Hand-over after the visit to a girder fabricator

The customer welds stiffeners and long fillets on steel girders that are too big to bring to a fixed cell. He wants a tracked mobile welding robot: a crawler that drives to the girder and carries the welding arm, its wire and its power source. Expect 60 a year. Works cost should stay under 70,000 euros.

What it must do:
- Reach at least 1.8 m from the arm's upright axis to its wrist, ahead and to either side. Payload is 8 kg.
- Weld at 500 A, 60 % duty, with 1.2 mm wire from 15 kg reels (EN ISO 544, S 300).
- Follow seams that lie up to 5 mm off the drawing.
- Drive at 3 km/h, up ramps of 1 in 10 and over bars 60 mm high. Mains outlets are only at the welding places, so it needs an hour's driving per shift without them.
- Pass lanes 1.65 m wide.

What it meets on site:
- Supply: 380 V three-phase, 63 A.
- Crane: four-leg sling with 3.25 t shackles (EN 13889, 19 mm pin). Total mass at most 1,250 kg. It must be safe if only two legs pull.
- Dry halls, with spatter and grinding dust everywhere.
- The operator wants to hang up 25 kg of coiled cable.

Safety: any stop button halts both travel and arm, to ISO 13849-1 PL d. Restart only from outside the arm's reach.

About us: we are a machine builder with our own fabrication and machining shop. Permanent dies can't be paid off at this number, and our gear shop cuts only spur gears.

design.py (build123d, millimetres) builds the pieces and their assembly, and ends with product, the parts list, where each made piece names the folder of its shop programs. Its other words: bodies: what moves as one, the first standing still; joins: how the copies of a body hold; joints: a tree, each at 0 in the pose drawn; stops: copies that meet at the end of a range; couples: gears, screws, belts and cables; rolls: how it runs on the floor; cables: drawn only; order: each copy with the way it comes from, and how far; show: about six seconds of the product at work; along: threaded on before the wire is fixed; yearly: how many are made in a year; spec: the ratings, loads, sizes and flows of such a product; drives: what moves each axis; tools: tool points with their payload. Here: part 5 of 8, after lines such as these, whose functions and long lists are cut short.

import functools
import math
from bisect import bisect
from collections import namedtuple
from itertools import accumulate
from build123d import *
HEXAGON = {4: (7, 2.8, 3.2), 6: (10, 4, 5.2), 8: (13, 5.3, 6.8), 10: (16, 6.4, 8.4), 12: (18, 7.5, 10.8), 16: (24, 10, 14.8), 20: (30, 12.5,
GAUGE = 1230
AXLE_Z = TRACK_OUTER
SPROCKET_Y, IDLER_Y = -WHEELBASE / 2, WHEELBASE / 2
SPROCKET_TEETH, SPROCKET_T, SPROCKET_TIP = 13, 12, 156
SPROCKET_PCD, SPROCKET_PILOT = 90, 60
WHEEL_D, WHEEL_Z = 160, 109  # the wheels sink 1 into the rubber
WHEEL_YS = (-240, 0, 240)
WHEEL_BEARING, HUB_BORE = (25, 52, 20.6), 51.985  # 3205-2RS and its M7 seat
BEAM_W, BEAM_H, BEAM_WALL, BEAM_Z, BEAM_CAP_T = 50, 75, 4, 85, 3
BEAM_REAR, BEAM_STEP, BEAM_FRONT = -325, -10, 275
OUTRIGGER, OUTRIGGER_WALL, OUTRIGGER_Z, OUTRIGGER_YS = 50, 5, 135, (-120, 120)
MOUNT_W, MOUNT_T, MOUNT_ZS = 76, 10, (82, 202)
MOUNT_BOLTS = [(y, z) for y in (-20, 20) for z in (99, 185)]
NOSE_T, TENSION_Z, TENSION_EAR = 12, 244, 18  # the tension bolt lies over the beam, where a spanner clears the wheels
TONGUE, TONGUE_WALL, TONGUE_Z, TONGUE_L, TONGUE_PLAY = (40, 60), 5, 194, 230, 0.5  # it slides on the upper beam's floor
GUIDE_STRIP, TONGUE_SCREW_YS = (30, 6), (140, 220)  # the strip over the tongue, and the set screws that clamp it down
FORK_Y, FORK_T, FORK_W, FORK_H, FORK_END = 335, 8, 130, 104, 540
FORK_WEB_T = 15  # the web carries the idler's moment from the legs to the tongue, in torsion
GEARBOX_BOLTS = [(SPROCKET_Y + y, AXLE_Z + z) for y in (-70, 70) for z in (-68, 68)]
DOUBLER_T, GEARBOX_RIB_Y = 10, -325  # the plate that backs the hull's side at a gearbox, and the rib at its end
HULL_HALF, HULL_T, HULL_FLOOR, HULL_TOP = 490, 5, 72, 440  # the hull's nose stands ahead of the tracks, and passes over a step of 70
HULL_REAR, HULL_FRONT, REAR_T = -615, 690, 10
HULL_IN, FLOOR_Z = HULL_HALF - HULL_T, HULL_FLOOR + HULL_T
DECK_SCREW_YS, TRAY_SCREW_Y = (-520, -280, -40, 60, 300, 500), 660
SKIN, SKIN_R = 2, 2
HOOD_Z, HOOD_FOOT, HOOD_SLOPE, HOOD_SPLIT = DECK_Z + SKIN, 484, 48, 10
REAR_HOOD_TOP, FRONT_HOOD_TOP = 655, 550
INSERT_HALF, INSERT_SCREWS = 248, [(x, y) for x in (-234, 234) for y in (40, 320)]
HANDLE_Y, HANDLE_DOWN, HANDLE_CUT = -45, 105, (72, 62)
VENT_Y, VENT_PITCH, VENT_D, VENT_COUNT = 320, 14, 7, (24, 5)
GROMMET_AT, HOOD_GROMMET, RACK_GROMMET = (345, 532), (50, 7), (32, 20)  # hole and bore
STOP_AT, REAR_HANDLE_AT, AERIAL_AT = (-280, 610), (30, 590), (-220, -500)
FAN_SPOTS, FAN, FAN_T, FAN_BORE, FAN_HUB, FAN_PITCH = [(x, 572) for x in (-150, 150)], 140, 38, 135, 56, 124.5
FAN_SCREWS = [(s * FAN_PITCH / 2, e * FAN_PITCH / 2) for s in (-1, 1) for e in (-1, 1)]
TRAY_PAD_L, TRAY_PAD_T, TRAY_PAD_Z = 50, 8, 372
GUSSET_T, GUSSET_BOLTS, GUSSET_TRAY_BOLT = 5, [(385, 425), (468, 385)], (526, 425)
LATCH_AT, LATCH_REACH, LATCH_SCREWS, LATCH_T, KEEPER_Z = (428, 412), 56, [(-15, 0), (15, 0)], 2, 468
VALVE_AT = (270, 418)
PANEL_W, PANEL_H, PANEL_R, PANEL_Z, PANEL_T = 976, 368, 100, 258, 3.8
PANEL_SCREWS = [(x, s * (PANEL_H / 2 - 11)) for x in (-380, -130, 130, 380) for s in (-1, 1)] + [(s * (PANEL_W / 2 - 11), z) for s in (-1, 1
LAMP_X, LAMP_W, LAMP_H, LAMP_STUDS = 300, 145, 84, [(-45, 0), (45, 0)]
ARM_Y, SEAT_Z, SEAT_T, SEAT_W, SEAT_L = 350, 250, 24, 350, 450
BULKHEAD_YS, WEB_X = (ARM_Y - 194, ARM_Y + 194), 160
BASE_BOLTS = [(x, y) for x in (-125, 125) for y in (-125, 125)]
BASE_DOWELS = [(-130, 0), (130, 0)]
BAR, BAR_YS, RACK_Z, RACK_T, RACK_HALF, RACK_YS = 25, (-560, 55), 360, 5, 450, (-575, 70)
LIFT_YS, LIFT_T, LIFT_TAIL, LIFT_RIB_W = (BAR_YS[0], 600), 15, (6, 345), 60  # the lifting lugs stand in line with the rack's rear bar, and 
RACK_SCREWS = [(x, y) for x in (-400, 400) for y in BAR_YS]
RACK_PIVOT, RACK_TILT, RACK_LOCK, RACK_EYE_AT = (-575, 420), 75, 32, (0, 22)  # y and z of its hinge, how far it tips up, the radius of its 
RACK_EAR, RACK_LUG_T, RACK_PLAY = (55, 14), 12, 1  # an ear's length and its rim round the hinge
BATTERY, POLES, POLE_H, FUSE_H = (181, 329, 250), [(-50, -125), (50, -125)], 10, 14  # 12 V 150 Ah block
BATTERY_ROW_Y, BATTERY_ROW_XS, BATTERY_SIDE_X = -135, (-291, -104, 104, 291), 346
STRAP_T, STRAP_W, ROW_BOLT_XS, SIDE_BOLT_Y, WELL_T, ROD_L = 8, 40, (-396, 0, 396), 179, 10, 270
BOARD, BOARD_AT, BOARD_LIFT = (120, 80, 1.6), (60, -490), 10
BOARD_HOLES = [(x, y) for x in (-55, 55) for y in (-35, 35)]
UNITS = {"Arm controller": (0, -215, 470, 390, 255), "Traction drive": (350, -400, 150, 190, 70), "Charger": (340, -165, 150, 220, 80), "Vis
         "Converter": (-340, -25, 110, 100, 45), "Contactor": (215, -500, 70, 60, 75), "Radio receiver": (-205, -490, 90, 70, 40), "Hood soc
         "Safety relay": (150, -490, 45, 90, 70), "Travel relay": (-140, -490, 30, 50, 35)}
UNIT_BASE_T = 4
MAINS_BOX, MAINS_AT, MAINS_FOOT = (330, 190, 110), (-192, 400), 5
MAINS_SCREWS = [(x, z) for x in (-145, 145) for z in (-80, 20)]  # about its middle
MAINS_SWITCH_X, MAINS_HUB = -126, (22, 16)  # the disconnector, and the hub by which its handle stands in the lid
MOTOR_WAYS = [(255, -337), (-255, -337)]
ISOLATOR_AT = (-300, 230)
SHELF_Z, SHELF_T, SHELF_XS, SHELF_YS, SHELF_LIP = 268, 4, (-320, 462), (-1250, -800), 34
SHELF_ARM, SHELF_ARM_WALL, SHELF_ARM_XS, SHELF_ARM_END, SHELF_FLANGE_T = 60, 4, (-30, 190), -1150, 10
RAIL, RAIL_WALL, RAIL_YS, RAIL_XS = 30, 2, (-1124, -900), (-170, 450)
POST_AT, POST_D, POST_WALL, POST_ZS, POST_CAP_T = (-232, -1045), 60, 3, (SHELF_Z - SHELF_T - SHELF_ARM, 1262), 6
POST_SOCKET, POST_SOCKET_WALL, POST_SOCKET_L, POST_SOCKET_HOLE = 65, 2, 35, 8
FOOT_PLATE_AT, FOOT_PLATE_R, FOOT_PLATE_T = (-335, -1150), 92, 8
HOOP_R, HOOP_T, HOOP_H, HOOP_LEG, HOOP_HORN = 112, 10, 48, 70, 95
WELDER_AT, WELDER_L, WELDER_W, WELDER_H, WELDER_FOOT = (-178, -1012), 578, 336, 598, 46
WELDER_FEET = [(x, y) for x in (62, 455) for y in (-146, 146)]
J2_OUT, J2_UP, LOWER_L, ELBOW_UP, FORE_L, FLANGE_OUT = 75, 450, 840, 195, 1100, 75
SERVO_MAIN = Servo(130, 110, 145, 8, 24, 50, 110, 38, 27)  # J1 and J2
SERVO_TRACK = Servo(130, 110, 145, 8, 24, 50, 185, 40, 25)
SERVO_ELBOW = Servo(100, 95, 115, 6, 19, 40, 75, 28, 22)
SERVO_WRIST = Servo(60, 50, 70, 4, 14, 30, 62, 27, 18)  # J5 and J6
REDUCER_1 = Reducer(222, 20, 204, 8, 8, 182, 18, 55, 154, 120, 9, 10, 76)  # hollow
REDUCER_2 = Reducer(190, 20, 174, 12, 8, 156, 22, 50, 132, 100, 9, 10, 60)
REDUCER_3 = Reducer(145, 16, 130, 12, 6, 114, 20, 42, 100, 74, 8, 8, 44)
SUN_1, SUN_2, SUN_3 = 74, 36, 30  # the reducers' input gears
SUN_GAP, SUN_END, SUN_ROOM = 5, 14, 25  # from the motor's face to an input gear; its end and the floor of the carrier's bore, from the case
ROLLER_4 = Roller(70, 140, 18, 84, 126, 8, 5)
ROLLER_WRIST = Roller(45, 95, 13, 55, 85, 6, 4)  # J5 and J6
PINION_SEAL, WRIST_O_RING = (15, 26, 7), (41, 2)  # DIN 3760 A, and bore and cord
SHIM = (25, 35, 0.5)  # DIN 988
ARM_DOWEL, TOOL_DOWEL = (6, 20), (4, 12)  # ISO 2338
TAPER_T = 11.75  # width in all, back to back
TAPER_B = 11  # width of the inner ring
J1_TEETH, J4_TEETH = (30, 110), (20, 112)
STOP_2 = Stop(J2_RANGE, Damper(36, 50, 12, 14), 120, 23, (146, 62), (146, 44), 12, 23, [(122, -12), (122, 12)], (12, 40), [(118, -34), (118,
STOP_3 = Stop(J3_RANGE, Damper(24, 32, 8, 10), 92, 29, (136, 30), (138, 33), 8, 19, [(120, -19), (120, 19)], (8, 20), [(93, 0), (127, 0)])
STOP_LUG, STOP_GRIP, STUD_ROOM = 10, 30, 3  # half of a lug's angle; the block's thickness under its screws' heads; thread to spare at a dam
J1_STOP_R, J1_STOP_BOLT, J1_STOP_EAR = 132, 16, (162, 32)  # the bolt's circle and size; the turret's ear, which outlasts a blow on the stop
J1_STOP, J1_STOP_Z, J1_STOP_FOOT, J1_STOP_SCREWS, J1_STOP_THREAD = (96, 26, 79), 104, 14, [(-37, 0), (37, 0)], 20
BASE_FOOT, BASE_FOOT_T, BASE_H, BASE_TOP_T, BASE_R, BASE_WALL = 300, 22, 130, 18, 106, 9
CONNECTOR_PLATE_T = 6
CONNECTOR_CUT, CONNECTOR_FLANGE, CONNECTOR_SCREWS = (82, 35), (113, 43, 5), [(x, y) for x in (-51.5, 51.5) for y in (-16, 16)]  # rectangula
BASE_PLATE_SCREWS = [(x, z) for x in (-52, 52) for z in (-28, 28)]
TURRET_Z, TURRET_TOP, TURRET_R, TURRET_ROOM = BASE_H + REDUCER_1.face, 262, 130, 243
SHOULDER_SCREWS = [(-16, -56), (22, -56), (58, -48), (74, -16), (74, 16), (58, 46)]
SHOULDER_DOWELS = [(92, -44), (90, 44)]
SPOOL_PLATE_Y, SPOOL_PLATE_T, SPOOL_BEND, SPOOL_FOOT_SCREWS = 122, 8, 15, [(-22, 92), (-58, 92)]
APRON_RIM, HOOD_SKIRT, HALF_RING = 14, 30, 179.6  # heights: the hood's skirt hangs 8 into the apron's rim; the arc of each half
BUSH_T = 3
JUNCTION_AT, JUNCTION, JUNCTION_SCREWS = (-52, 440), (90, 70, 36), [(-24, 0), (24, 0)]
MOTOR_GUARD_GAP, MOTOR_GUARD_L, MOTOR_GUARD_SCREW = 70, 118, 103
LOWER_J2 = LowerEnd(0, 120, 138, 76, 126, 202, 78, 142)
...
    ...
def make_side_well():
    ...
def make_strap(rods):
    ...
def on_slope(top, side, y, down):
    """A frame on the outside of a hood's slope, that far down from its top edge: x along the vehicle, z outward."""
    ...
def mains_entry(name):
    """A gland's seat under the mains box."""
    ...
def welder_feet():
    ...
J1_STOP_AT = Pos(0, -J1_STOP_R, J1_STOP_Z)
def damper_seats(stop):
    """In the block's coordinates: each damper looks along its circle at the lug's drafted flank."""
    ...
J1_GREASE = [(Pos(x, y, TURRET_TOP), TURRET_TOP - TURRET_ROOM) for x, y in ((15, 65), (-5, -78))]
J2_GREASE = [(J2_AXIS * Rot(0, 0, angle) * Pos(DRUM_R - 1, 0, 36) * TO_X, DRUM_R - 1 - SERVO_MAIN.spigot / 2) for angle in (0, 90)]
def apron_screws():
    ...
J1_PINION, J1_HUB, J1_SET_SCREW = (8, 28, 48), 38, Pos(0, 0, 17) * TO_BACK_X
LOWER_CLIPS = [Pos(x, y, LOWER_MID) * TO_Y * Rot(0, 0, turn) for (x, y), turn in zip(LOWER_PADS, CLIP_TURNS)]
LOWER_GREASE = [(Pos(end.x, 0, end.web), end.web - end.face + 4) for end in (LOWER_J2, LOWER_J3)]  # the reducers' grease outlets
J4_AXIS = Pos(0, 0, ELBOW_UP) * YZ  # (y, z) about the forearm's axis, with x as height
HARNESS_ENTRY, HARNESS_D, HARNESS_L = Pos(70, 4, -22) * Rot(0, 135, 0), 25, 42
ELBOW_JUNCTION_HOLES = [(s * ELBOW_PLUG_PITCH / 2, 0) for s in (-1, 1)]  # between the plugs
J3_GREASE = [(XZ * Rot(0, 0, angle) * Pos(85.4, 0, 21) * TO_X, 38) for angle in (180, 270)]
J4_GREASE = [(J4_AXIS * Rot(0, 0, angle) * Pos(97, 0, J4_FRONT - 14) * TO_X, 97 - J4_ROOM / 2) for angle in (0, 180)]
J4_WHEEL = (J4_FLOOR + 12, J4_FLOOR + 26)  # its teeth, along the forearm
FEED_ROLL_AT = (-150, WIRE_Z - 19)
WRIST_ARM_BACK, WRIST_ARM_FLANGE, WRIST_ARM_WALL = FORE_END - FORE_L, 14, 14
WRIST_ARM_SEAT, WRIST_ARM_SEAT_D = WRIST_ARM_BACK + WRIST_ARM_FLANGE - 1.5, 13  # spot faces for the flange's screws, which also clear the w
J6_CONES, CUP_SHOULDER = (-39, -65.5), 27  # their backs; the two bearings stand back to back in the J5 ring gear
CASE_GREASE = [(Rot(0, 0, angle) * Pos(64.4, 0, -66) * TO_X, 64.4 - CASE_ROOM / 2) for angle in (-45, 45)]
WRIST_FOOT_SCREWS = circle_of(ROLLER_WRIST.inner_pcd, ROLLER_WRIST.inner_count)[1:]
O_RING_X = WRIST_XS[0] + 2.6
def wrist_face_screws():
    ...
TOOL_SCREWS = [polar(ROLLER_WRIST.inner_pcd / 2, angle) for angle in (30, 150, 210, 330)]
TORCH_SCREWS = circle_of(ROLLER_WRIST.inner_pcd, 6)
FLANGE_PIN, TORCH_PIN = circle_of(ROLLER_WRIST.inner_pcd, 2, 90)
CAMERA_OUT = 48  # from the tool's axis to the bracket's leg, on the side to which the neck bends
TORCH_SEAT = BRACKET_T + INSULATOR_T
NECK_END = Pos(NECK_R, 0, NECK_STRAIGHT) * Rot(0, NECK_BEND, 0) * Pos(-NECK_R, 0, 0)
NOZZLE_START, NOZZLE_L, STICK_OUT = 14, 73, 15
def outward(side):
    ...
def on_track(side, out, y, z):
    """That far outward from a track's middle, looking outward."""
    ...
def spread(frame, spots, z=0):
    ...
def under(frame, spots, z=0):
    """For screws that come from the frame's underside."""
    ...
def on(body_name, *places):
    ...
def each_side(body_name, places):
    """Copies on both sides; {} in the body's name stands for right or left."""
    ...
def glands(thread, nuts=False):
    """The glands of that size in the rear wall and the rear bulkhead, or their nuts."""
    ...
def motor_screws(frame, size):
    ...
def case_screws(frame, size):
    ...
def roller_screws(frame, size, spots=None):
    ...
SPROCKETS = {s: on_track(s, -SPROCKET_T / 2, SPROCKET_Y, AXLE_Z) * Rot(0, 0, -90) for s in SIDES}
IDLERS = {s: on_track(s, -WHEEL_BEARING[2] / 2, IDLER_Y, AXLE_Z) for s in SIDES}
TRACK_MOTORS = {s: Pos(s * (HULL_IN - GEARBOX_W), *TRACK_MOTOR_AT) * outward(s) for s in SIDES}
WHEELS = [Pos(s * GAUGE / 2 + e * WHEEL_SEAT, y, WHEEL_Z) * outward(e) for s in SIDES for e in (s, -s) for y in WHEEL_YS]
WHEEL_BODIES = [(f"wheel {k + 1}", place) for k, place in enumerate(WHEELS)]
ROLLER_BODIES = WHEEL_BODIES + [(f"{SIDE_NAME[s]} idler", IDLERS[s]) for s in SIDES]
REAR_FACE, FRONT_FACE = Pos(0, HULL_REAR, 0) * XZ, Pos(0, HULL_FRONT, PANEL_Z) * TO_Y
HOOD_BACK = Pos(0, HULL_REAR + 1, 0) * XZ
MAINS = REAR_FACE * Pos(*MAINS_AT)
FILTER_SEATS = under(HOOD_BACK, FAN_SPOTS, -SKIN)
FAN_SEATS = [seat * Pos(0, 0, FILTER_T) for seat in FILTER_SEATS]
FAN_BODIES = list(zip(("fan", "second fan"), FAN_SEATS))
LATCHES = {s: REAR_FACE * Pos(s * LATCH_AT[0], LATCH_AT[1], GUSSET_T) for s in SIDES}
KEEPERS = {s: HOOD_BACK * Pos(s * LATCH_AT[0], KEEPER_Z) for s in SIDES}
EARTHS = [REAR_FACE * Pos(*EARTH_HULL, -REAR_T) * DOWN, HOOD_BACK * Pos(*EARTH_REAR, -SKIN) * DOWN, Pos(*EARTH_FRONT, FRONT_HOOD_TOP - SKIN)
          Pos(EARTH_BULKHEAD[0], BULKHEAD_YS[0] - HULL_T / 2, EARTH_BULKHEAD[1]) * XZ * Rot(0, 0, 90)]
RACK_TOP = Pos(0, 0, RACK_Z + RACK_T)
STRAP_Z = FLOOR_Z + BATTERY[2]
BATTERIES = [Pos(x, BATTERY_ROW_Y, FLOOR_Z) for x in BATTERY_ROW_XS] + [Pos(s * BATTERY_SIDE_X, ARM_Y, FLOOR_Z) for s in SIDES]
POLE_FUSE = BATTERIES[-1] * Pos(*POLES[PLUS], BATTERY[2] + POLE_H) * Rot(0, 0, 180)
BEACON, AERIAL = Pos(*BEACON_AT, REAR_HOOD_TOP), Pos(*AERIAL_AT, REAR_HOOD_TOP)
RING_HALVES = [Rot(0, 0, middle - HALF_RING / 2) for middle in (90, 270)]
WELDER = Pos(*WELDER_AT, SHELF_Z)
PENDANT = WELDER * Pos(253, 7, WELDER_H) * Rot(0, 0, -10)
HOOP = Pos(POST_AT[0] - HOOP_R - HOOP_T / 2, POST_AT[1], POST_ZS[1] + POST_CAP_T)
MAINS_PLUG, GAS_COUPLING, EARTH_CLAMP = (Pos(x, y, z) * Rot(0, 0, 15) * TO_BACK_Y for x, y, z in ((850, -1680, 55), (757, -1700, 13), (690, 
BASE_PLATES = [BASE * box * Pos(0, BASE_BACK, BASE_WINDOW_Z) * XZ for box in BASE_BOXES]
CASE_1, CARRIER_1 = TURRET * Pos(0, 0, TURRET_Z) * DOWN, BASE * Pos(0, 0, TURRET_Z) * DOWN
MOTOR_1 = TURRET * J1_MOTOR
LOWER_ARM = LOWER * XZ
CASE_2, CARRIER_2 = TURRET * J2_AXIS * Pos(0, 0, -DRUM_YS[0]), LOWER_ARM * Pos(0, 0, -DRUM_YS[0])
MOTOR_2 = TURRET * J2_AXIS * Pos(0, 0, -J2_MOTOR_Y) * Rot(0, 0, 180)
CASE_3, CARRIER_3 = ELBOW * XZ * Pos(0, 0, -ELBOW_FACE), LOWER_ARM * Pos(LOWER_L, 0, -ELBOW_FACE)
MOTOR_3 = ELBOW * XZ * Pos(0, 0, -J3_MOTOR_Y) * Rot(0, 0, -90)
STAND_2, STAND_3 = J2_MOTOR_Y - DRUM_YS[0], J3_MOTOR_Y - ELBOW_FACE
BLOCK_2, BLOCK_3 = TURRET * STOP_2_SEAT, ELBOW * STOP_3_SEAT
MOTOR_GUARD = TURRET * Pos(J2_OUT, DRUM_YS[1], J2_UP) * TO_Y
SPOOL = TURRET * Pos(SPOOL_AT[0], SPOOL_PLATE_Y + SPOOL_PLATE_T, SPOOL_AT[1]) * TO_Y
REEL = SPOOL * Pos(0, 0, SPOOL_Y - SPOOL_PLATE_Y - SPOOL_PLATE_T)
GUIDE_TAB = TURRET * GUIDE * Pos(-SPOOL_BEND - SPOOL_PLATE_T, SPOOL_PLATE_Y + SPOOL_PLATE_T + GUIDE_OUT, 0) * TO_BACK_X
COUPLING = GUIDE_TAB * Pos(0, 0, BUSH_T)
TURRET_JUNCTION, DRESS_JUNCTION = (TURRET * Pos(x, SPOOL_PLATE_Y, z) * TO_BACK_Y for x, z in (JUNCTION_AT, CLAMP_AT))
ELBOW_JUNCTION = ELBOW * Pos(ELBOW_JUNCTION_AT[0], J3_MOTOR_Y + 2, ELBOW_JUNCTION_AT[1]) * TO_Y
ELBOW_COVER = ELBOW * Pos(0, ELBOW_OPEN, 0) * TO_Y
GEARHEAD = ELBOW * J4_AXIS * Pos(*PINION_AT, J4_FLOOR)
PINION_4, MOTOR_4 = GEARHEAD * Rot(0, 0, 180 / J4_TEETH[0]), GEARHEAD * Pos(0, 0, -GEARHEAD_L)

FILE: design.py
J4_PLATE = ELBOW * J4_AXIS * Pos(0, 0, J4_FRONT)
J4_BEARING, COWL = J4_PLATE * Pos(0, 0, J4_SEAT), J4_PLATE * Pos(0, 0, J4_PLATE_T)
FEED_ROLL = ELBOW * Pos(FEED_ROLL_AT[0], 0, FEED_ROLL_AT[1]) * XZ
WRIST_MOTORS = spread(CENTRE * YZ, SHAFT_YZS, WRIST_ARM_BACK)
WRIST_PINIONS = spread(CENTRE * YZ, SHAFT_YZS, CASE_BACK)
WRIST_ROTORS = ("J5 rotor", "J6 rotor")
PINION_BEARINGS = [(name, place) for name, at in zip(WRIST_ROTORS, WRIST_PINIONS) for place in (at * Pos(0, 0, SHIM[2]), at * Pos(0, 0, PINION_BORE_L - SHIM[2]) * DOWN)]
J6_SHAFT_BEARINGS = [WRIST * Pos(0, 0, J6_CONES[0] - TAPER_T), WRIST * Pos(0, 0, J6_CONES[1] + TAPER_T) * DOWN]
J5_BEARING, J6_BEARING = CENTRE * Pos(0, 0, J5_SEAT), WRIST * YZ * Pos(0, 0, WRIST_XS[1])
TORCH = TOOL * YZ
NOZZLE = TORCH * NECK_END * Pos(0, 0, NOZZLE_START)

# Each kind of screw or nut: its designation, and the body and place of each copy.
SCREWS = {
    "Idler nut": ("ISO10511 M20", each_side("frame", lambda s: [on_track(s, FORK_W / 2 + 3, IDLER_Y, AXLE_Z)])),
    "Tension bolt": ("ISO4017 M12x70", each_side("frame", lambda s: [Pos(s * GAUGE / 2, FORK_Y - HEXAGON[12][1], TENSION_Z) * TO_Y])),
    "Tension nut": ("ISO4032 M12", each_side("frame", lambda s: [Pos(s * GAUGE / 2, BEAM_FRONT + NOSE_T, TENSION_Z) * TO_Y])),
    "Tongue screw": ("ISO4026 M8x12", each_side("frame", lambda s: [Pos(s * GAUGE / 2, y, TONGUE_Z + TONGUE[1] / 2 + 12) for y in TONGUE_SCREW_YS])),
    "Mount screw": ("ISO4762 M10x16", each_side("frame", lambda s: [Pos(s * HULL_IN, at + y, z) * outward(-s) for at in OUTRIGGER_YS for y, z in MOUNT_BOLTS])),
    "Gearbox bolt": ("ISO4017 M12x35", each_side("frame", lambda s: [Pos(s * HULL_HALF, y, z) * outward(s) for y, z in GEARBOX_BOLTS])),
    "Track motor screw": ("ISO4762 M8x25", each_side("frame", lambda s: motor_screws(TRACK_MOTORS[s], SERVO_TRACK))),
    "Sprocket bolt": ("ISO4017 M12x25", each_side("{} sprocket", lambda s: spread(SPROCKETS[s], circle_of(SPROCKET_PCD, 6), SPROCKET_T))),
    "Pole screw": ("ISO4762 M8x30", on("frame", POLE_FUSE * Pos(0, 0, FUSE_H))),
    "Strap rod": (f"ROD M8x{ROD_L}", on("frame", *spread(HERE, strap_bolts(), FLOOR_Z + 0.5 + ROD_L))),
    "Strap nut": ("ISO10511 M8", on("frame", *spread(HERE, strap_bolts(), STRAP_Z + STRAP_T))),
    "Rack screw": ("ISO4762 M6x14", on("frame", *spread(RACK_TOP, RACK_SCREWS))),
    "Rack eye nut": ("ISO4032 M8", on("frame", *under(HERE, [RACK_EYE_AT], RACK_Z))),
    "Unit screw": ("ISO4762 M5x10", on("frame", *[place for name in UNITS for x, y in unit_spots(name) for place in spread(RACK_TOP * Pos(x, y), unit_screws(name), UNIT_BASE_T)])),
    "Board screw": ("ISO4762 M3x16", on("frame", *spread(RACK_TOP * Pos(*BOARD_AT), BOARD_HOLES, BOARD_LIFT + BOARD[2]))),
    "Earth nut": ("ISO10511 M6", on("frame", *[place * Pos(0, 0, 2) for place in EARTHS])),
    "Mains box screw": ("ISO7380 M8x20", on("frame", *under(MAINS, MAINS_SCREWS, -REAR_T))),
    "Gusset bolt": ("ISO4017 M8x16", each_side("frame", lambda s: spread(REAR_FACE, [(s * x, z) for x, z in GUSSET_BOLTS], GUSSET_T))),
    "Tray bolt": ("ISO4762 M8x20", each_side("frame", lambda s: spread(REAR_FACE, [(s * GUSSET_TRAY_BOLT[0], GUSSET_TRAY_BOLT[1])], GUSSET_T))),
    "Tray screw": ("ISO7380 M6x8", on("frame", *spread(HERE, deck_screws([TRAY_SCREW_Y]), HOOD_Z))),
    "Tray nut": ("ISO10511 M8", each_side("frame", lambda s: under(REAR_FACE, [(s * GUSSET_TRAY_BOLT[0], GUSSET_TRAY_BOLT[1])], -SKIN))),
    "Hood screw": ("ISO7380 M6x10", on("frame", *spread(HERE, deck_screws(), HOOD_Z + SKIN))),
    "Clinch nut": ("CLINCH M5", on("frame", *under(HERE, INSERT_SCREWS, FRONT_HOOD_TOP - SKIN))),
    "Insert screw": ("ISO7380 M5x8", on("frame", *spread(HERE, INSERT_SCREWS, FRONT_HOOD_TOP + SKIN))),
    "Fan screw": ("ISO4762 M4x55", on("frame", *[place for seat in FILTER_SEATS for place in under(seat, FAN_SCREWS, -SKIN)])),
    "Fan nut": ("ISO10511 M4", on("frame", *[place for seat in FAN_SEATS for place in spread(seat, FAN_SCREWS, FAN_T)])),
    "Latch screw": ("ISO7380 M5x6", each_side("frame", lambda s: spread(LATCHES[s], LATCH_SCREWS, LATCH_T))),
    "Keeper screw": ("ISO7380 M4x10", each_side("frame", lambda s: spread(KEEPERS[s], LATCH_SCREWS, LATCH_T))),
    "Keeper nut": ("ISO10511 M4", each_side("frame", lambda s: under(KEEPERS[s], LATCH_SCREWS, -SKIN))),
    "Beacon screw": ("ISO4762 M5x12", on("frame", *under(BEACON, circle_of(60, 3), -SKIN))),

    "Panel screw": ("ISO7380 M5x10", on("frame", *spread(FRONT_FACE, PANEL_SCREWS, PANEL_T))),
    "Lamp screw": ("ISO4762 M6x16", each_side("frame", lambda s: under(FRONT_FACE * Pos(s * LAMP_X, 0), LAMP_STUDS, -HULL_T))),
    "Shelf screw": ("ISO4762 M10x20", on("frame", *spread(REAR_FACE, shelf_bolts(), SHELF_FLANGE_T))),
    "Welder screw": ("ISO4762 M8x20", on("frame", *under(HERE, welder_feet(), SHELF_Z - SHELF_T))),
    "Base bolt": ("ISO4762 M16x45", on("frame", *spread(BASE, BASE_BOLTS, BASE_FOOT_T))),
    "Connector screw": ("ISO4762 M5x14", on("frame", *[place for plate in BASE_PLATES for place in spread(plate, BASE_PLATE_SCREWS, CONNECTOR_PLATE_T)])),
    "Socket screw": ("ISO4762 M4x10", on("frame", *[place for plate in BASE_PLATES for place in spread(plate, CONNECTOR_SCREWS, CONNECTOR_PLATE_T + CONNECTOR_FLANGE[2])])),
    "J1 stop screw": ("ISO4762 M10x30", on("frame", *spread(BASE * J1_STOP_AT, J1_STOP_SCREWS, J1_STOP_FOOT))),
    "J1 stop bolt": ("ISO4762 M16x30", on("turret", TURRET * Pos(J1_STOP_R, 0, TURRET_Z) * DOWN)),
    "Apron screw": ("ISO4762 M8x14", on("turret", *spread(TURRET, [p for p in apron_screws() if p not in SPOOL_FOOT_SCREWS], TURRET_TOP + SKIN))),
    "J1 carrier screw": ("ISO4762 M10x35", on("frame", *under(BASE, circle_of(REDUCER_1.out_pcd, REDUCER_1.out_count), BASE_H - BASE_TOP_T))),
    "J1 case screw": ("ISO4762 M8x35", on("turret", *case_screws(CASE_1, REDUCER_1))),
    "Shoulder screw": ("ISO4762 M10x40", on("turret", *under(TURRET, SHOULDER_SCREWS, TURRET_ROOM))),
    "Main motor screw": ("ISO4762 M8x25", on("turret", *motor_screws(MOTOR_1, SERVO_MAIN), *motor_screws(MOTOR_2, SERVO_MAIN))),
    "Pinion set screw": ("ISO4026 M6x6", on("J1 rotor", MOTOR_1 * J1_SET_SCREW * Pos(0, 0, SERVO_MAIN.shaft / 2 + 6))),
    "J2 case screw": ("ISO4762 M8x35", on("turret", *case_screws(CASE_2, REDUCER_2))),
    "J2 draw bolt": ("ISO4762 M8x25", on("J2 rotor", MOTOR_2 * Pos(0, 0, STAND_2 + SUN_END))),
    "J2 stop screw": ("ISO4762 M12x50", on("turret", *spread(BLOCK_2, STOP_2.screws, STOP_GRIP))),
    "Motor guard screw": ("ISO4762 M5x10", on("turret", *spread(MOTOR_GUARD, [(MOTOR_GUARD_SCREW, 0), (0, -MOTOR_GUARD_SCREW)], SKIN))),
    "Spool bracket screw": ("ISO4762 M8x20", on("turret", *spread(TURRET, SPOOL_FOOT_SCREWS, TURRET_TOP + SKIN + SPOOL_PLATE_T))),
    "Junction screw": ("ISO7380 M6x20", on("turret", *[place for at in (TURRET_JUNCTION, DRESS_JUNCTION) for place in under(at, JUNCTION_SCREWS, -SPOOL_PLATE_T)])),
    "Spool stem nut": ("ISO10511 M16", on("turret", SPOOL * Pos(0, 0, -SPOOL_PLATE_T) * DOWN)),
    "J2 carrier screw": ("ISO4762 M10x35", on("lower arm", *spread(LOWER_ARM, circle_of(REDUCER_2.out_pcd, REDUCER_2.out_count), LOWER_J2.web - 2))),
    "J3 carrier screw": ("ISO4762 M8x30", on("lower arm", *spread(LOWER_ARM * Pos(LOWER_L, 0), circle_of(REDUCER_3.out_pcd, REDUCER_3.out_count), LOWER_J3.web - 2))),
    "Lid screw": ("ISO7380 M5x10", on("lower arm", *[place for end in (LOWER_J2, LOWER_J3) for place in spread(LOWER_ARM * Pos(end.x, 0), circle_of(end.pcd, 4, 45), end.top + LID_T)])),
    "Dress clip screw": ("ISO4762 M6x14", on("lower arm", *[LOWER_ARM * place * Pos(0, 0, CLIP_T) for place in LOWER_CLIPS])),
    "J3 case screw": ("ISO4762 M6x25", on("elbow", *case_screws(CASE_3, REDUCER_3))),
    "J3 draw bolt": ("ISO4762 M6x20", on("J3 rotor", MOTOR_3 * Pos(0, 0, STAND_3 + SUN_END))),
    "J3 stop screw": ("ISO4762 M8x45", on("elbow", *spread(BLOCK_3, STOP_3.screws, STOP_GRIP))),
    "Grease plug": ("ISO4026 M8x8", on("turret", *[TURRET * place for place, _ in J1_GREASE + J2_GREASE]) + on("elbow", *[ELBOW * place for place, _ in J3_GREASE + J4_GREASE])
                    + on("forearm", *[CENTRE * place for place, _ in CASE_GREASE]) + on("lower arm", *[LOWER_ARM * place for place, _ in LOWER_GREASE])),
    "J3 motor screw": ("ISO4762 M6x18", on("elbow", *motor_screws(MOTOR_3, SERVO_ELBOW))),
    "Elbow junction screw": ("ISO4762 M5x14", on("elbow", *spread(ELBOW_JUNCTION, ELBOW_JUNCTION_HOLES, 6))),
    "Elbow cover screw": ("ISO4762 M4x16", on("elbow", *spread(ELBOW_COVER, [(x, -z) for x, z in ELBOW_COVER_SCREWS], 8))),
    "Gearhead screw": ("ISO4762 M4x14", on("elbow", *spread(GEARHEAD, circle_of(GEARHEAD_PCD, 4, 45), 6))),
    "J4 pinion screw": ("ISO7380 M5x10", on("J4 pinion", PINION_4 * Pos(0, 0, J4_PINION[1]))),
    "J4 plate screw": ("ISO4762 M6x16", on("elbow", *spread(J4_PLATE, J4_PLATE_SCREWS, J4_PLATE_T - 6.4))),
    "J4 bearing screw": ("ISO4762 M5x22", on("elbow", *roller_screws(J4_BEARING, ROLLER_4))),
    "J4 wheel screw": ("ISO4762 M5x55", on("forearm", *under(FORE * YZ, circle_of(ROLLER_4.inner_pcd, ROLLER_4.inner_count), J4_WHEEL[0]))),
    "Cowl screw": ("ISO4762 M4x14", on("elbow", *spread(COWL, COWL_SCREWS, 6))),
    "Pad screw": ("ISO4762 M5x10", on("forearm", *[FORE * Pos(x, FORE_PAD_Y, z) * TO_Y for x, z in FORE_PAD_SCREWS])),
    "Feeder bracket screw": ("ISO4762 M6x14", on("elbow", *spread(ELBOW, ELBOW_PAD_SCREWS, ELBOW_PAD_Z + FEEDER_T))),
    "Feeder screw": ("ISO4762 M6x20", on("elbow", *under(ELBOW, FEEDER_SCREWS, ELBOW_PAD_Z - BUSH_T))),
    "Wrist arm screw": ("ISO4762 M6x25", on("forearm", *spread(CENTRE * YZ, POD_SCREWS, WRIST_ARM_SEAT))),
    "Wrist motor screw": ("ISO4762 M4x12", on("forearm", *[place for at in WRIST_MOTORS for place in motor_screws(at, SERVO_WRIST)])),
    "J6 gear screw": ("ISO4762 M5x14", on("J6 shaft", WRIST * Pos(0, 0, -79) * DOWN)),
    "Gear case screw": ("ISO4762 M6x25", on("forearm", *spread(CENTRE * YZ, CASE_SCREWS, CASE_BACK + CASE_FLANGE_T))),
    "Case lid screw": ("ISO7380 M4x10", on("forearm", *under(CENTRE, CASE_LID_SCREWS, CASE_ZS[0] - CASE_LID_T))),
    "J5 bearing screw": ("ISO4762 M4x14", on("forearm", *roller_screws(J5_BEARING, ROLLER_WRIST))),
    "Wrist screw": ("ISO4762 M4x30", on("wrist", *under(WRIST, WRIST_FOOT_SCREWS, -58))),
    "J6 bearing screw": ("ISO4762 M4x16", on("wrist", *roller_screws(J6_BEARING, ROLLER_WRIST, wrist_face_screws()))),
    "Flange screw": ("ISO4762 M4x25", on("flange", *spread(TORCH, circle_of(ROLLER_WRIST.inner_pcd, 6), -4.4))),
    "Camera screw": ("ISO7380 M4x10", on("flange", *under(TORCH * YZ, [(y, z) for z, y in CAMERA_SCREWS], CAMERA_OUT))),
    "Insulator screw": ("ISO4762 M4x18", on("flange", *spread(TORCH, TOOL_SCREWS, TORCH_SEAT - INSULATOR_T / 2))),
    "Torch screw": ("ISO4762 M4x16", on("flange", *spread(TORCH, TORCH_SCREWS, TORCH_SEAT + TORCH_FLANGE_T))),
    "Torch cover screw": ("ISO7380 M4x10", on("flange", *[TORCH * Pos(0, 0, 138) * turn * Pos(0, 0, 25) for turn in (TO_Y, TO_BACK_Y)])),
}

# The body and place of each copy of each piece.
PLACES = {
    "Tub": on("frame", HERE),
    "Bulkhead": on("frame", *[Pos(0, y + HULL_T / 2, 0) * XZ for y in BULKHEAD_YS]),
    "Seat web": each_side("frame", lambda s: [Pos(s * WEB_X - HULL_T / 2, ARM_Y, 0) * YZ]),
    "Side rib": each_side("frame", lambda s: [Pos(s * HULL_IN, y, 0) * Rot(0, 0, 90 + 90 * s) * XZ for y in (GEARBOX_RIB_Y, *OUTRIGGER_YS)]),
    "Doubler": each_side("frame", lambda s: [Pos(s * (HULL_IN - DOUBLER_T / 2) - DOUBLER_T / 2, 0, 0) * YZ]),
    "Tray pad": each_side("frame", lambda s: [Pos(s * HULL_HALF, TRAY_SCREW_Y, TRAY_PAD_Z) * Rot(0, 0, 90 - 90 * s)]),
    "Lifting lug": each_side("frame", lambda s: [Pos(s * HULL_HALF, y, 0) * Rot(0, 0, 90 - 90 * s) * XZ for y in LIFT_YS]),
    "Lug rib": each_side("frame", lambda s: [Pos(s * HULL_IN, LIFT_YS[1], 0) * Rot(0, 0, 90 + 90 * s) * XZ]),
    "Arm seat": on("frame", BASE),
    "Rear wall": on("frame", REAR_FACE * Pos(0, 0, -REAR_T)),
    "Front wall": on("frame", Pos(0, HULL_FRONT, 0) * XZ),
    "Rack bar": on("frame", *[Pos(-HULL_IN, y, RACK_Z - BAR / 2) * YZ for y in BAR_YS]),
    "Rack lug": each_side("frame", lambda s: [Pos(s * (RACK_HALF + RACK_PLAY + RACK_LUG_T / 2) - RACK_LUG_T / 2, 0, 0) * YZ]),
    "Deck": on("frame", Pos(0, 0, HULL_TOP)),
    "Row well": on("frame", Pos(0, BATTERY_ROW_Y, FLOOR_Z)),
    "Side well": each_side("frame", lambda s: [Pos(s * BATTERY_SIDE_X, ARM_Y, FLOOR_Z)]),
    "Lower beam": each_side("frame", lambda s: [Pos(s * GAUGE / 2, BEAM_FRONT, BEAM_Z + BEAM_H / 2) * XZ]),
    "Upper beam": each_side("frame", lambda s: [Pos(s * GAUGE / 2, BEAM_FRONT, BEAM_Z + 1.5 * BEAM_H) * XZ]),
    "Guide strip": each_side("frame", lambda s: [Pos(s * GAUGE / 2, BEAM_FRONT, BEAM_Z + 2 * BEAM_H - BEAM_WALL - GUIDE_STRIP[1] / 2) * XZ]),
    "Beam cap": each_side("frame", lambda s: [Pos(s * GAUGE / 2, y, BEAM_Z + k * BEAM_H) * XZ for y, k in ((BEAM_REAR, 0.5), (BEAM_STEP, 1.5))]),
    "Beam nose": each_side("frame", lambda s: [Pos(s * GAUGE / 2, BEAM_FRONT + NOSE_T, BEAM_Z + BEAM_H) * XZ]),
    "Outrigger": each_side("frame", lambda s: [Pos(s * (HULL_HALF + MOUNT_T), y, OUTRIGGER_Z) * outward(s) for y in OUTRIGGER_YS]),
    "Mount plate": each_side("frame", lambda s: [Pos(s * (HULL_HALF + MOUNT_T / 2) - MOUNT_T / 2, y, 0) * YZ for y in OUTRIGGER_YS]),
    "Wheel axle": each_side("frame", lambda s: [on_track(s, 0, y, WHEEL_Z) for y in WHEEL_YS]),
    "Road wheel": WHEEL_BODIES,
    "Idler": each_side("{} idler", lambda s: [IDLERS[s]]),
    "Wheel bearing outer ring": ROLLER_BODIES,
    "Wheel bearing inner ring": on("frame", *[place for _, place in ROLLER_BODIES]),
    "Bore circlip": [(name, place * Pos(0, 0, WHEEL_BEARING[2])) for name, place in ROLLER_BODIES],
    "Shaft circlip": on("frame", *[place * Pos(0, 0, WHEEL_BEARING[2]) for place in WHEELS]),
    "Hub cap": WHEEL_BODIES,
    "Fork web": each_side("frame", lambda s: [Pos(s * GAUGE / 2, FORK_Y + FORK_WEB_T, AXLE_Z) * XZ]),
    "Fork leg": each_side("frame", lambda s: [Pos(s * GAUGE / 2 + x, IDLER_Y, AXLE_Z) * YZ for x in (-FORK_W / 2, FORK_W / 2 - FORK_T)]),
    "Fork tongue": each_side("frame", lambda s: [Pos(s * GAUGE / 2, FORK_Y, TONGUE_Z) * XZ]),
    "Idler axle": each_side("frame", lambda s: [on_track(s, -FORK_W / 2, IDLER_Y, AXLE_Z)]),
    "Idler spacer": each_side("frame", lambda s: [on_track(s, x, IDLER_Y, AXLE_Z) for x in (FORK_T - FORK_W / 2, WHEEL_BEARING[2] / 2)]),
    "Idler washer": each_side("frame", lambda s: [on_track(s, FORK_W / 2, IDLER_Y, AXLE_Z)]),
    "Right gearbox case": on("frame", HERE),
    "Left gearbox case": on("frame", HERE),
    "Gearbox output": each_side("{} sprocket", lambda s: [SPROCKETS[s]]),
    "Gearbox input": each_side("{} rotor", lambda s: [TRACK_MOTORS[s]]),
    "Track motor stator": each_side("frame", lambda s: [TRACK_MOTORS[s]]),
    "Track motor rotor": each_side("{} rotor", lambda s: [TRACK_MOTORS[s]]),
    "Track motor brake": each_side("frame", lambda s: [TRACK_MOTORS[s]]),
    "Track motor encoder": each_side("frame", lambda s: [TRACK_MOTORS[s]]),
    "Sprocket": each_side("{} sprocket", lambda s: [SPROCKETS[s]]),
    "Track": each_side("frame", lambda s: [Pos(s * GAUGE / 2, 0, AXLE_Z)]),
    "Battery": on("frame", *BATTERIES),
    "Battery packing": on("frame", *BATTERIES),
    "Pole fuse": on("frame", POLE_FUSE),
    "Row strap": on("frame", Pos(0, BATTERY_ROW_Y, STRAP_Z)),
    "Side strap": each_side("frame", lambda s: [Pos(s * BATTERY_SIDE_X, ARM_Y, STRAP_Z) * Rot(0, 0, 90)]),
    "Rack": on("frame", Pos(0, 0, RACK_Z)),
    "Rack pivot": each_side("frame", lambda s: [Pos(s * (RACK_HALF + RACK_PLAY), *RACK_PIVOT) * outward(-s)]),
    "Rack eye": on("frame", RACK_TOP * Pos(*RACK_EYE_AT) * Rot(0, 0, 90)),
    "Rack grommet": on("frame", *spread(HERE, MOTOR_WAYS, RACK_Z)),
    "Arm controller": on("frame", *spread(RACK_TOP, unit_spots("Arm controller"))),
    "Traction drive": on("frame", *spread(RACK_TOP, unit_spots("Traction drive"))),
    "Charger": on("frame", *spread(RACK_TOP, unit_spots("Charger"))),
    "Vision computer": on("frame", *spread(RACK_TOP, unit_spots("Vision computer"))),
    "Converter": on("frame", *spread(RACK_TOP, unit_spots("Converter"))),
    "Contactor": on("frame", *spread(RACK_TOP, unit_spots("Contactor"))),
    "Radio receiver": on("frame", *spread(RACK_TOP, unit_spots("Radio receiver"))),
    "Hood socket": on("frame", *spread(RACK_TOP, unit_spots("Hood socket"))),
    "Mains box": on("frame", MAINS),
    "Mains handle": on("frame", MAINS * Pos(MAINS_SWITCH_X, 0, MAINS_FOOT + MAINS_BOX[2] + 6)),
    "Network switch": on("frame", *spread(RACK_TOP, unit_spots("Network switch"))),
    "Safety relay": on("frame", *spread(RACK_TOP, unit_spots("Safety relay"))),
    "Travel relay": on("frame", *spread(RACK_TOP, unit_spots("Travel relay"))),
    "Stop board": on("frame", RACK_TOP * Pos(*BOARD_AT, BOARD_LIFT)),
    "Board spacer": on("frame", *spread(RACK_TOP * Pos(*BOARD_AT), BOARD_HOLES)),
    "Gland M16": on("frame", *glands(16)),
    "Gland nut M16": on("frame", *glands(16, nuts=True)),
    "Gland M20": on("frame", *glands(20)),
    "Gland nut M20": on("frame", *glands(20, nuts=True)),
    "Gland M25": on("frame", MAINS * mains_entry("welder")),
    "Gland M32": on("frame", *glands(32)),
    "Gland nut M32": on("frame", *glands(32, nuts=True)),
    "Gland M40": on("frame", MAINS * mains_entry("mains")),
    "Earth stud": on("frame", *EARTHS),
    "Earth tag": on("frame", *[place * Pos(0, 0, 1) for place in EARTHS]),
    "Isolator": on("frame", REAR_FACE * Pos(*ISOLATOR_AT)),
    "Isolator nut": on("frame", REAR_FACE * Pos(*ISOLATOR_AT)),
    "Isolator key": on("frame", REAR_FACE * Pos(*ISOLATOR_AT)),
    "Right tray floor": on("frame", HERE),
    "Right tray rim": on("frame", HERE),
    "Right edge trim": on("frame", HERE),
    "Left tray floor": on("frame", HERE),
    "Left tray rim": on("frame", HERE),
    "Left edge trim": on("frame", HERE),
    "Gusset": on("frame", REAR_FACE, Pos(0, HULL_REAR - GUSSET_T, 0) * Rot(0, 0, 180) * XZ),
    "Gas valve": on("frame", REAR_FACE * Pos(*VALVE_AT)),
    "Gas lever": on("frame", REAR_FACE * Pos(*VALVE_AT)),
    "Latch": each_side("frame", lambda s: [LATCHES[s]]),
    "Latch grip": each_side("frame", lambda s: [LATCHES[s]]),
    "Latch keeper": each_side("frame", lambda s: [KEEPERS[s]]),
    "Rear hood": on("frame", HERE),
    "Hood back": on("frame", HOOD_BACK * Pos(0, 0, -SKIN)),
    "Hood step": on("frame", Pos(0, HOOD_SPLIT - 1, 0) * XZ),
    "Front hood": on("frame", HERE),
    "Hood insert": on("frame", Pos(0, 0, FRONT_HOOD_TOP)),
    "Hood skirt": on("frame", *[Pos(0, ARM_Y, FRONT_HOOD_TOP + k * SKIN - HOOD_SKIRT) * half for k, half in enumerate(RING_HALVES)]),
    "Vent baffle": each_side("frame", lambda s: [Pos(0, VENT_Y) * Rot(0, 0, 90 - 90 * s)]),
    "Fan filter": on("frame", *FILTER_SEATS),
    "Fan frame": on("frame", *FAN_SEATS),
    "Fan rotor": FAN_BODIES,
    "Handle": each_side("frame", lambda s: [on_slope(REAR_HOOD_TOP, s, HANDLE_Y, HANDLE_DOWN)]) + on("frame", HOOD_BACK * Pos(*REAR_HANDLE_AT)),
    "Grommet": on("frame", HOOD_BACK * Pos(*GROMMET_AT, -SKIN)),
    "Stop button": on("frame", HOOD_BACK * Pos(*STOP_AT)),
    "Stop head": on("frame", HOOD_BACK * Pos(*STOP_AT)),
    "Stop nut": on("frame", *under(HOOD_BACK, [STOP_AT], -SKIN)),
    "Aerial": on("frame", AERIAL),
    "Aerial nut": on("frame", AERIAL * Pos(0, 0, -SKIN) * DOWN),
    "Beacon base": on("frame", BEACON),
    "Beacon lens": on("frame", BEACON),
    "Front panel": on("frame", FRONT_FACE),
    "Lamp": each_side("frame", lambda s: [FRONT_FACE * Pos(s * LAMP_X, 0)]),
    "Lamp lens": each_side("frame", lambda s: [FRONT_FACE * Pos(s * LAMP_X, 0)]),
    "Shelf": on("frame", HERE),
    "Shelf arm": on("frame", *[REAR_FACE * Pos(x, SHELF_Z - SHELF_T - SHELF_ARM / 2, SHELF_FLANGE_T) for x in SHELF_ARM_XS]),
    "Shelf flange": on("frame", *[REAR_FACE * Pos(x, SHELF_Z - SHELF_T - SHELF_ARM / 2) for x in SHELF_ARM_XS]),
    "Rail": on("frame", *[Pos(RAIL_XS[0], y, SHELF_Z + RAIL / 2) * YZ for y in RAIL_YS]),
    "Post": on("frame", Pos(*POST_AT, POST_ZS[0])),
    "Foot plate": on("frame", Pos(*POST_AT, POST_ZS[0] - FOOT_PLATE_T)),
    "Post cap": on("frame", Pos(*POST_AT, POST_ZS[1])),
    "Post socket": on("frame", Pos(*POST_AT, POST_ZS[1] - POST_SOCKET_L)),
    "Hoop": on("frame", HOOP),
    "Hoop bar": on("frame", HOOP * Pos(0, HOOP_LEG - 6, 0) * XZ),
    "Horn cap": on("frame", HOOP * Pos(HOOP_R, 0), HOOP * Pos(-HOOP_R - HOOP_T, 0)),
    "Guard": on("frame", HERE),
    "Welder case": on("frame", WELDER),
    "Welder bezel": on("frame", WELDER),
    "Welder grille": on("frame", WELDER),
    "Welder socket": on("frame", WELDER),
    "Welder keys": on("frame", WELDER),
    "Welder display": on("frame", WELDER),
    "Welder dial": on("frame", WELDER),

    "Welder foot": on("frame", *spread(WELDER, WELDER_FEET)),
    "Welder eye": on("frame", *spread(WELDER, [(x, y) for x in (24, 455) for y in (-135, 135)], WELDER_H)),
    "Pendant": on("frame", PENDANT),
    "Pendant keys": on("frame", PENDANT),
    "Pendant stop": on("frame", PENDANT * Pos(0, 55)),
    "Mains plug": on("frame", MAINS_PLUG),
    "Gas coupling": on("frame", GAS_COUPLING),
    "Return plug": on("frame", EARTH_CLAMP),
    "Base": on("frame", BASE),
    "Base dowel": on("frame", *spread(BASE, BASE_DOWELS, -15)),
    "Connector plate": on("frame", *BASE_PLATES),
    "Base connector": on("frame", BASE_PLATES[0] * Pos(0, 0, CONNECTOR_PLATE_T)),
    "Motor connector": on("frame", BASE_PLATES[1] * Pos(0, 0, CONNECTOR_PLATE_T)),
    "Cable pipe": on("frame", BASE * Pos(0, 0, BASE_H)),
    "J1 stop": on("frame", BASE * J1_STOP_AT),
    "J1 case": on("turret", CASE_1),
    "J1 carrier": on("frame", CARRIER_1),
    "J1 crank gear": on("frame", *spread(CARRIER_1, crank_gears(REDUCER_1, SUN_1)[1])),
    "J1 centre gear": on("J1 gear", CASE_1 * Rot(0, 0, 180 / J1_TEETH[1])),
    "Turret": on("turret", TURRET),
    "Turret bush": on("turret", TURRET * Pos(0, 0, TURRET_TOP)),
    "Apron": on("turret", TURRET * Pos(0, 0, TURRET_TOP), TURRET * Pos(0, 0, TURRET_TOP + SKIN) * DOWN),
    "Apron rim": on("turret", *[TURRET * Pos(0, 0, TURRET_TOP + SKIN) * half for half in RING_HALVES]),
    "Shaft seal": on("turret", TURRET * Pos(0, 0, TURRET_ROOM + 8) * DOWN) + on("elbow", ELBOW * J4_AXIS * Pos(0, 0, J4_FLOOR - 6)),
    "Shoulder": on("turret", TURRET),
    "Shoulder dowel": on("turret", *spread(TURRET, SHOULDER_DOWELS, TURRET_TOP - 15)),
    "Main motor stator": on("turret", MOTOR_1, MOTOR_2),
    "Main motor rotor": on("J1 rotor", MOTOR_1) + on("J2 rotor", MOTOR_2),
    "Main motor brake": on("turret", MOTOR_1, MOTOR_2),
    "Main motor encoder": on("turret", MOTOR_1, MOTOR_2),
    "J1 pinion": on("J1 rotor", MOTOR_1),
    "J2 case": on("turret", CASE_2),
    "J2 carrier": on("lower arm", CARRIER_2),
    "J2 crank gear": on("lower arm", *spread(CARRIER_2, crank_gears(REDUCER_2, SUN_2)[1])),
    "J2 input gear": on("J2 rotor", MOTOR_2 * Pos(0, 0, STAND_2)),
    "J2 stop": on("turret", BLOCK_2),
    "J2 stop dowel": on("turret", *spread(BLOCK_2, STOP_2.dowels, -STOP_2.dowel[1] / 2)),
    "J2 damper": on("turret", *[BLOCK_2 * seat for seat in damper_seats(STOP_2)]),
    "Motor guard": on("turret", MOTOR_GUARD),
    "Spool bracket": on("turret", TURRET),
    "Turret junction": on("turret", TURRET_JUNCTION),
    "Dress junction": on("turret", DRESS_JUNCTION),
    "Conduit coupling": on("turret", COUPLING),
    "Coupling nut": on("turret", GUIDE_TAB * Pos(0, 0, -SPOOL_PLATE_T - BUSH_T) * DOWN),
    "Guide bush": on("turret", GUIDE_TAB, GUIDE_TAB * Pos(0, 0, -SPOOL_PLATE_T) * DOWN),
    "Spool stem": on("turret", SPOOL),
    "Spool hub": on("spool", SPOOL),
    "Spool nut": on("spool", SPOOL),
    "Spool": on("spool", REEL),
    "Wire coil": on("spool", REEL),
    "Lower arm": on("lower arm", LOWER_ARM),
    "Arm bush": on("lower arm", *[LOWER_ARM * Pos(x, y, z - 1) for x, y, z in LOWER_HOLES]),
    "Dress clip": on("lower arm", *[LOWER_ARM * place for place in LOWER_CLIPS]),
    "J2 lid": on("lower arm", LOWER_ARM * Pos(0, 0, LOWER_J2.top)),
    "J3 lid": on("lower arm", LOWER_ARM * Pos(LOWER_L, 0, LOWER_J3.top)),
    "J3 case": on("elbow", CASE_3),
    "J3 carrier": on("lower arm", CARRIER_3),
    "J3 crank gear": on("lower arm", *spread(CARRIER_3, crank_gears(REDUCER_3, SUN_3)[1])),
    "J3 input gear": on("J3 rotor", MOTOR_3 * Pos(0, 0, STAND_3)),
    "J3 stop": on("elbow", BLOCK_3),
    "J3 stop dowel": on("elbow", *spread(BLOCK_3, STOP_3.dowels, -STOP_3.dowel[1] / 2)),
    "J3 damper": on("elbow", *[BLOCK_3 * seat for seat in damper_seats(STOP_3)]),
    "Elbow": on("elbow", ELBOW),
    "Elbow bush": on("elbow", ELBOW * HARNESS_ENTRY * Pos(0, 0, 14)),
    "J3 motor stator": on("elbow", MOTOR_3),
    "J3 motor rotor": on("J3 rotor", MOTOR_3),
    "J3 motor brake": on("elbow", MOTOR_3),
    "J3 motor encoder": on("elbow", MOTOR_3),
    "Elbow junction": on("elbow", ELBOW_JUNCTION),
    "Elbow cover": on("elbow", ELBOW_COVER),
    "Gearhead case": on("elbow", GEARHEAD),
    "Gearhead output": on("J4 pinion", PINION_4),
    "J4 motor stator": on("elbow", MOTOR_4),
    "J4 motor rotor": on("J4 rotor", MOTOR_4),
    "J4 motor brake": on("elbow", MOTOR_4),
    "J4 motor encoder": on("elbow", MOTOR_4),
    "J4 pinion": on("J4 pinion", PINION_4),
    "J4 pinion washer": on("J4 pinion", PINION_4 * Pos(0, 0, END_WASHER_Z)),
    "J4 wheel": on("forearm", FORE * YZ),
    "J4 plate": on("elbow", J4_PLATE),
    "Arm dowel": on("elbow", *spread(J4_PLATE, J4_DOWELS, -ARM_DOWEL[1] / 2)) + on("forearm", *spread(CENTRE * YZ, POD_DOWELS, WRIST_ARM_BACK - ARM_DOWEL[1] / 2), *spread(CENTRE * YZ, CASE_DOWELS, CASE_BACK - ARM_DOWEL[1] / 2)),
    "J4 outer ring": on("elbow", J4_BEARING),
    "J4 inner ring": on("forearm", J4_BEARING),
    "Cowl": on("elbow", COWL, COWL * Rot(0, 0, 180)),
    "Feeder bracket": on("elbow", ELBOW * Pos(0, 0, ELBOW_PAD_Z)),
    "Feeder bush": on("elbow", *spread(ELBOW, FEEDER_SCREWS, ELBOW_PAD_Z + FEEDER_T), *under(ELBOW, FEEDER_SCREWS, ELBOW_PAD_Z)),
    "Feeder frame": on("elbow", ELBOW),
    "Feeder plate": on("elbow", ELBOW),
    "Feed roll": on("feed roll", FEED_ROLL),
    "Forearm": on("forearm", FORE),
    "Forearm bush": on("forearm", FORE * YZ * Pos(0, 0, FORE_ROOT - 6)),
    "Wrist arm": on("forearm", CENTRE),
    "Wrist motor stator": on("forearm", *WRIST_MOTORS),
    "Wrist motor rotor": list(zip(WRIST_ROTORS, WRIST_MOTORS)),
    "Wrist motor brake": on("forearm", *WRIST_MOTORS),
    "Wrist motor encoder": on("forearm", *WRIST_MOTORS),
    "Bellows": list(zip(WRIST_ROTORS, WRIST_MOTORS)),
    "Pinion seal": on("forearm", *[at * Pos(0, 0, -PINION_SEAL[2]) for at in WRIST_PINIONS]),
    "J5 pinion": on("J5 rotor", WRIST_PINIONS[0]),
    "J6 pinion": on("J6 rotor", WRIST_PINIONS[1]),
    "Pinion key": list(zip(WRIST_ROTORS, WRIST_PINIONS)),
    "J5 ring gear": on("wrist", WRIST),
    "J6 ring gear": on("J6 shaft", WRIST),
    "Bevel pinion": on("J6 shaft", WRIST),
    "Bevel ring": on("flange", WRIST * YZ),
    "Wrist O-ring": on("flange", WRIST * YZ * Pos(0, 0, O_RING_X)),
    "Taper cup": on("forearm", *[place for _, place in PINION_BEARINGS]) + on("wrist", *J6_SHAFT_BEARINGS),
    "Taper cone": PINION_BEARINGS + on("J6 shaft", *J6_SHAFT_BEARINGS),
    "Pinion shim": on("forearm", *[place * Pos(0, 0, -SHIM[2]) for _, place in PINION_BEARINGS]),
    "Cone spacer": on("J6 shaft", WRIST * Pos(0, 0, J6_CONES[1] + TAPER_B)),
    "Gear case": on("forearm", CENTRE),
    "Case lid": on("forearm", CENTRE * Pos(0, 0, CASE_ZS[0] - CASE_LID_T)),
    "Wrist outer ring": on("forearm", J5_BEARING) + on("wrist", J6_BEARING),
    "Wrist inner ring": on("wrist", WRIST * Pos(0, 0, J5_SEAT)) + on("flange", J6_BEARING),
    "Wrist": on("wrist", WRIST),
    "Tool flange": on("flange", TORCH),
    "Tool dowel": on("flange", TORCH * Pos(*FLANGE_PIN, -5), TORCH * Pos(*TORCH_PIN, TORCH_SEAT - TOOL_DOWEL[1] / 2)),
    "Camera bracket": on("flange", TORCH),
    "Camera": on("flange", TORCH),
    "Torch insulator": on("flange", TORCH),
    "Torch body": on("flange", TORCH),
    "Torch swivel": on("torch swivel", TORCH),
    "Torch cover": on("flange", TORCH),
    "Neck": on("flange", TORCH),
    "Nozzle": on("flange", NOZZLE),
    "Contact tip": on("flange", NOZZLE),
    **{name: places for name, (_, places) in SCREWS.items()},
}


def copies(name, piece=None):
    piece = piece or make_screw(SCREWS[name][0])
    return [place * piece for _, place in PLACES[name]]


if __name__ == "__main__":
    assembly = Compound(children=[
        *copies("Tub", make_tub()),  # Tub
        *copies("Bulkhead", make_bulkhead()),  # Bulkhead
        *copies("Seat web", make_seat_web()),  # Seat web
        *copies("Side rib", make_side_rib()),  # Side rib
        *copies("Doubler", make_doubler()),  # Doubler
        *copies("Tray pad", make_tray_pad()),  # Tray pad
        *copies("Lifting lug", make_lifting_lug()),  # Lifting lug
        *copies("Lug rib", make_lug_rib()),  # Lug rib
        *copies("Arm seat", make_arm_seat()),  # Arm seat
        *copies("Rear wall", make_rear_wall()),  # Rear wall
        *copies("Front wall", make_front_wall()),  # Front wall
        *copies("Rack bar", make_rack_bar()),  # Rack bar
        *copies("Rack lug", make_rack_lug()),  # Rack lug
        *copies("Deck", make_deck()),  # Deck
        *copies("Row well", make_row_well()),  # Row well
        *copies("Side well", make_side_well()),  # Side well
        *copies("Lower beam", make_lower_beam()),  # Lower beam
        *copies("Upper beam", make_upper_beam()),  # Upper beam
        *copies("Guide strip", make_guide_strip()),  # Guide strip
        *copies("Beam cap", make_beam_cap()),  # Beam cap
        *copies("Beam nose", make_beam_nose()),  # Beam nose
        *copies("Outrigger", make_outrigger()),  # Outrigger
        *copies("Mount plate", make_mount_plate()),  # Mount plate
        *copies("Wheel axle", make_wheel_axle()),  # Wheel axle
        *copies("Road wheel", make_road_wheel()),  # Road wheel
        *copies("Idler", make_idler()),  # Idler
        *copies("Wheel bearing outer ring", make_outer_ring(*WHEEL_BEARING)),  # Wheel bearing outer ring
        *copies("Wheel bearing inner ring", make_inner_ring(*WHEEL_BEARING)),  # Wheel bearing inner ring
        *copies("Bore circlip", make_circlip(46.5, 55, 2, 7.6)),  # Bore circlip
        *copies("Shaft circlip", make_circlip(23.9, 30, 1.2, 4.2)),  # Shaft circlip
        *copies("Hub cap", make_hub_cap()),  # Hub cap
        *copies("Fork web", make_fork_web()),  # Fork web
        *copies("Fork leg", make_fork_leg()),  # Fork leg
        *copies("Fork tongue", make_fork_tongue()),  # Fork tongue
        *copies("Idler axle", make_idler_axle()),  # Idler axle
        *copies("Idler spacer", make_idler_spacer()),  # Idler spacer
        *copies("Idler washer", make_ring(21, 37, 3)),  # Idler washer
        *copies("Right gearbox case", make_gearbox_case(1)),  # Right gearbox case
        *copies("Left gearbox case", make_gearbox_case(-1)),  # Left gearbox case
        *copies("Gearbox output", make_gearbox_output()),  # Gearbox output
        *copies("Gearbox input", make_gearbox_input()),  # Gearbox input
        *copies("Track motor stator", make_stator(SERVO_TRACK)),  # Track motor stator
        *copies("Track motor rotor", make_rotor(SERVO_TRACK)),  # Track motor rotor
        *copies("Track motor brake", make_brake(SERVO_TRACK)),  # Track motor brake
        *copies("Track motor encoder", make_encoder(SERVO_TRACK)),  # Track motor encoder
        *copies("Sprocket", make_sprocket()),  # Sprocket
        *copies("Track", make_track()),  # Track
        *copies("Battery", make_battery()),  # Battery
        *copies("Battery packing", make_battery_packing()),  # Battery packing
        *copies("Pole fuse", make_pole_fuse()),  # Pole fuse
        *copies("Row strap", make_strap(ROW_BOLT_XS)),  # Row strap
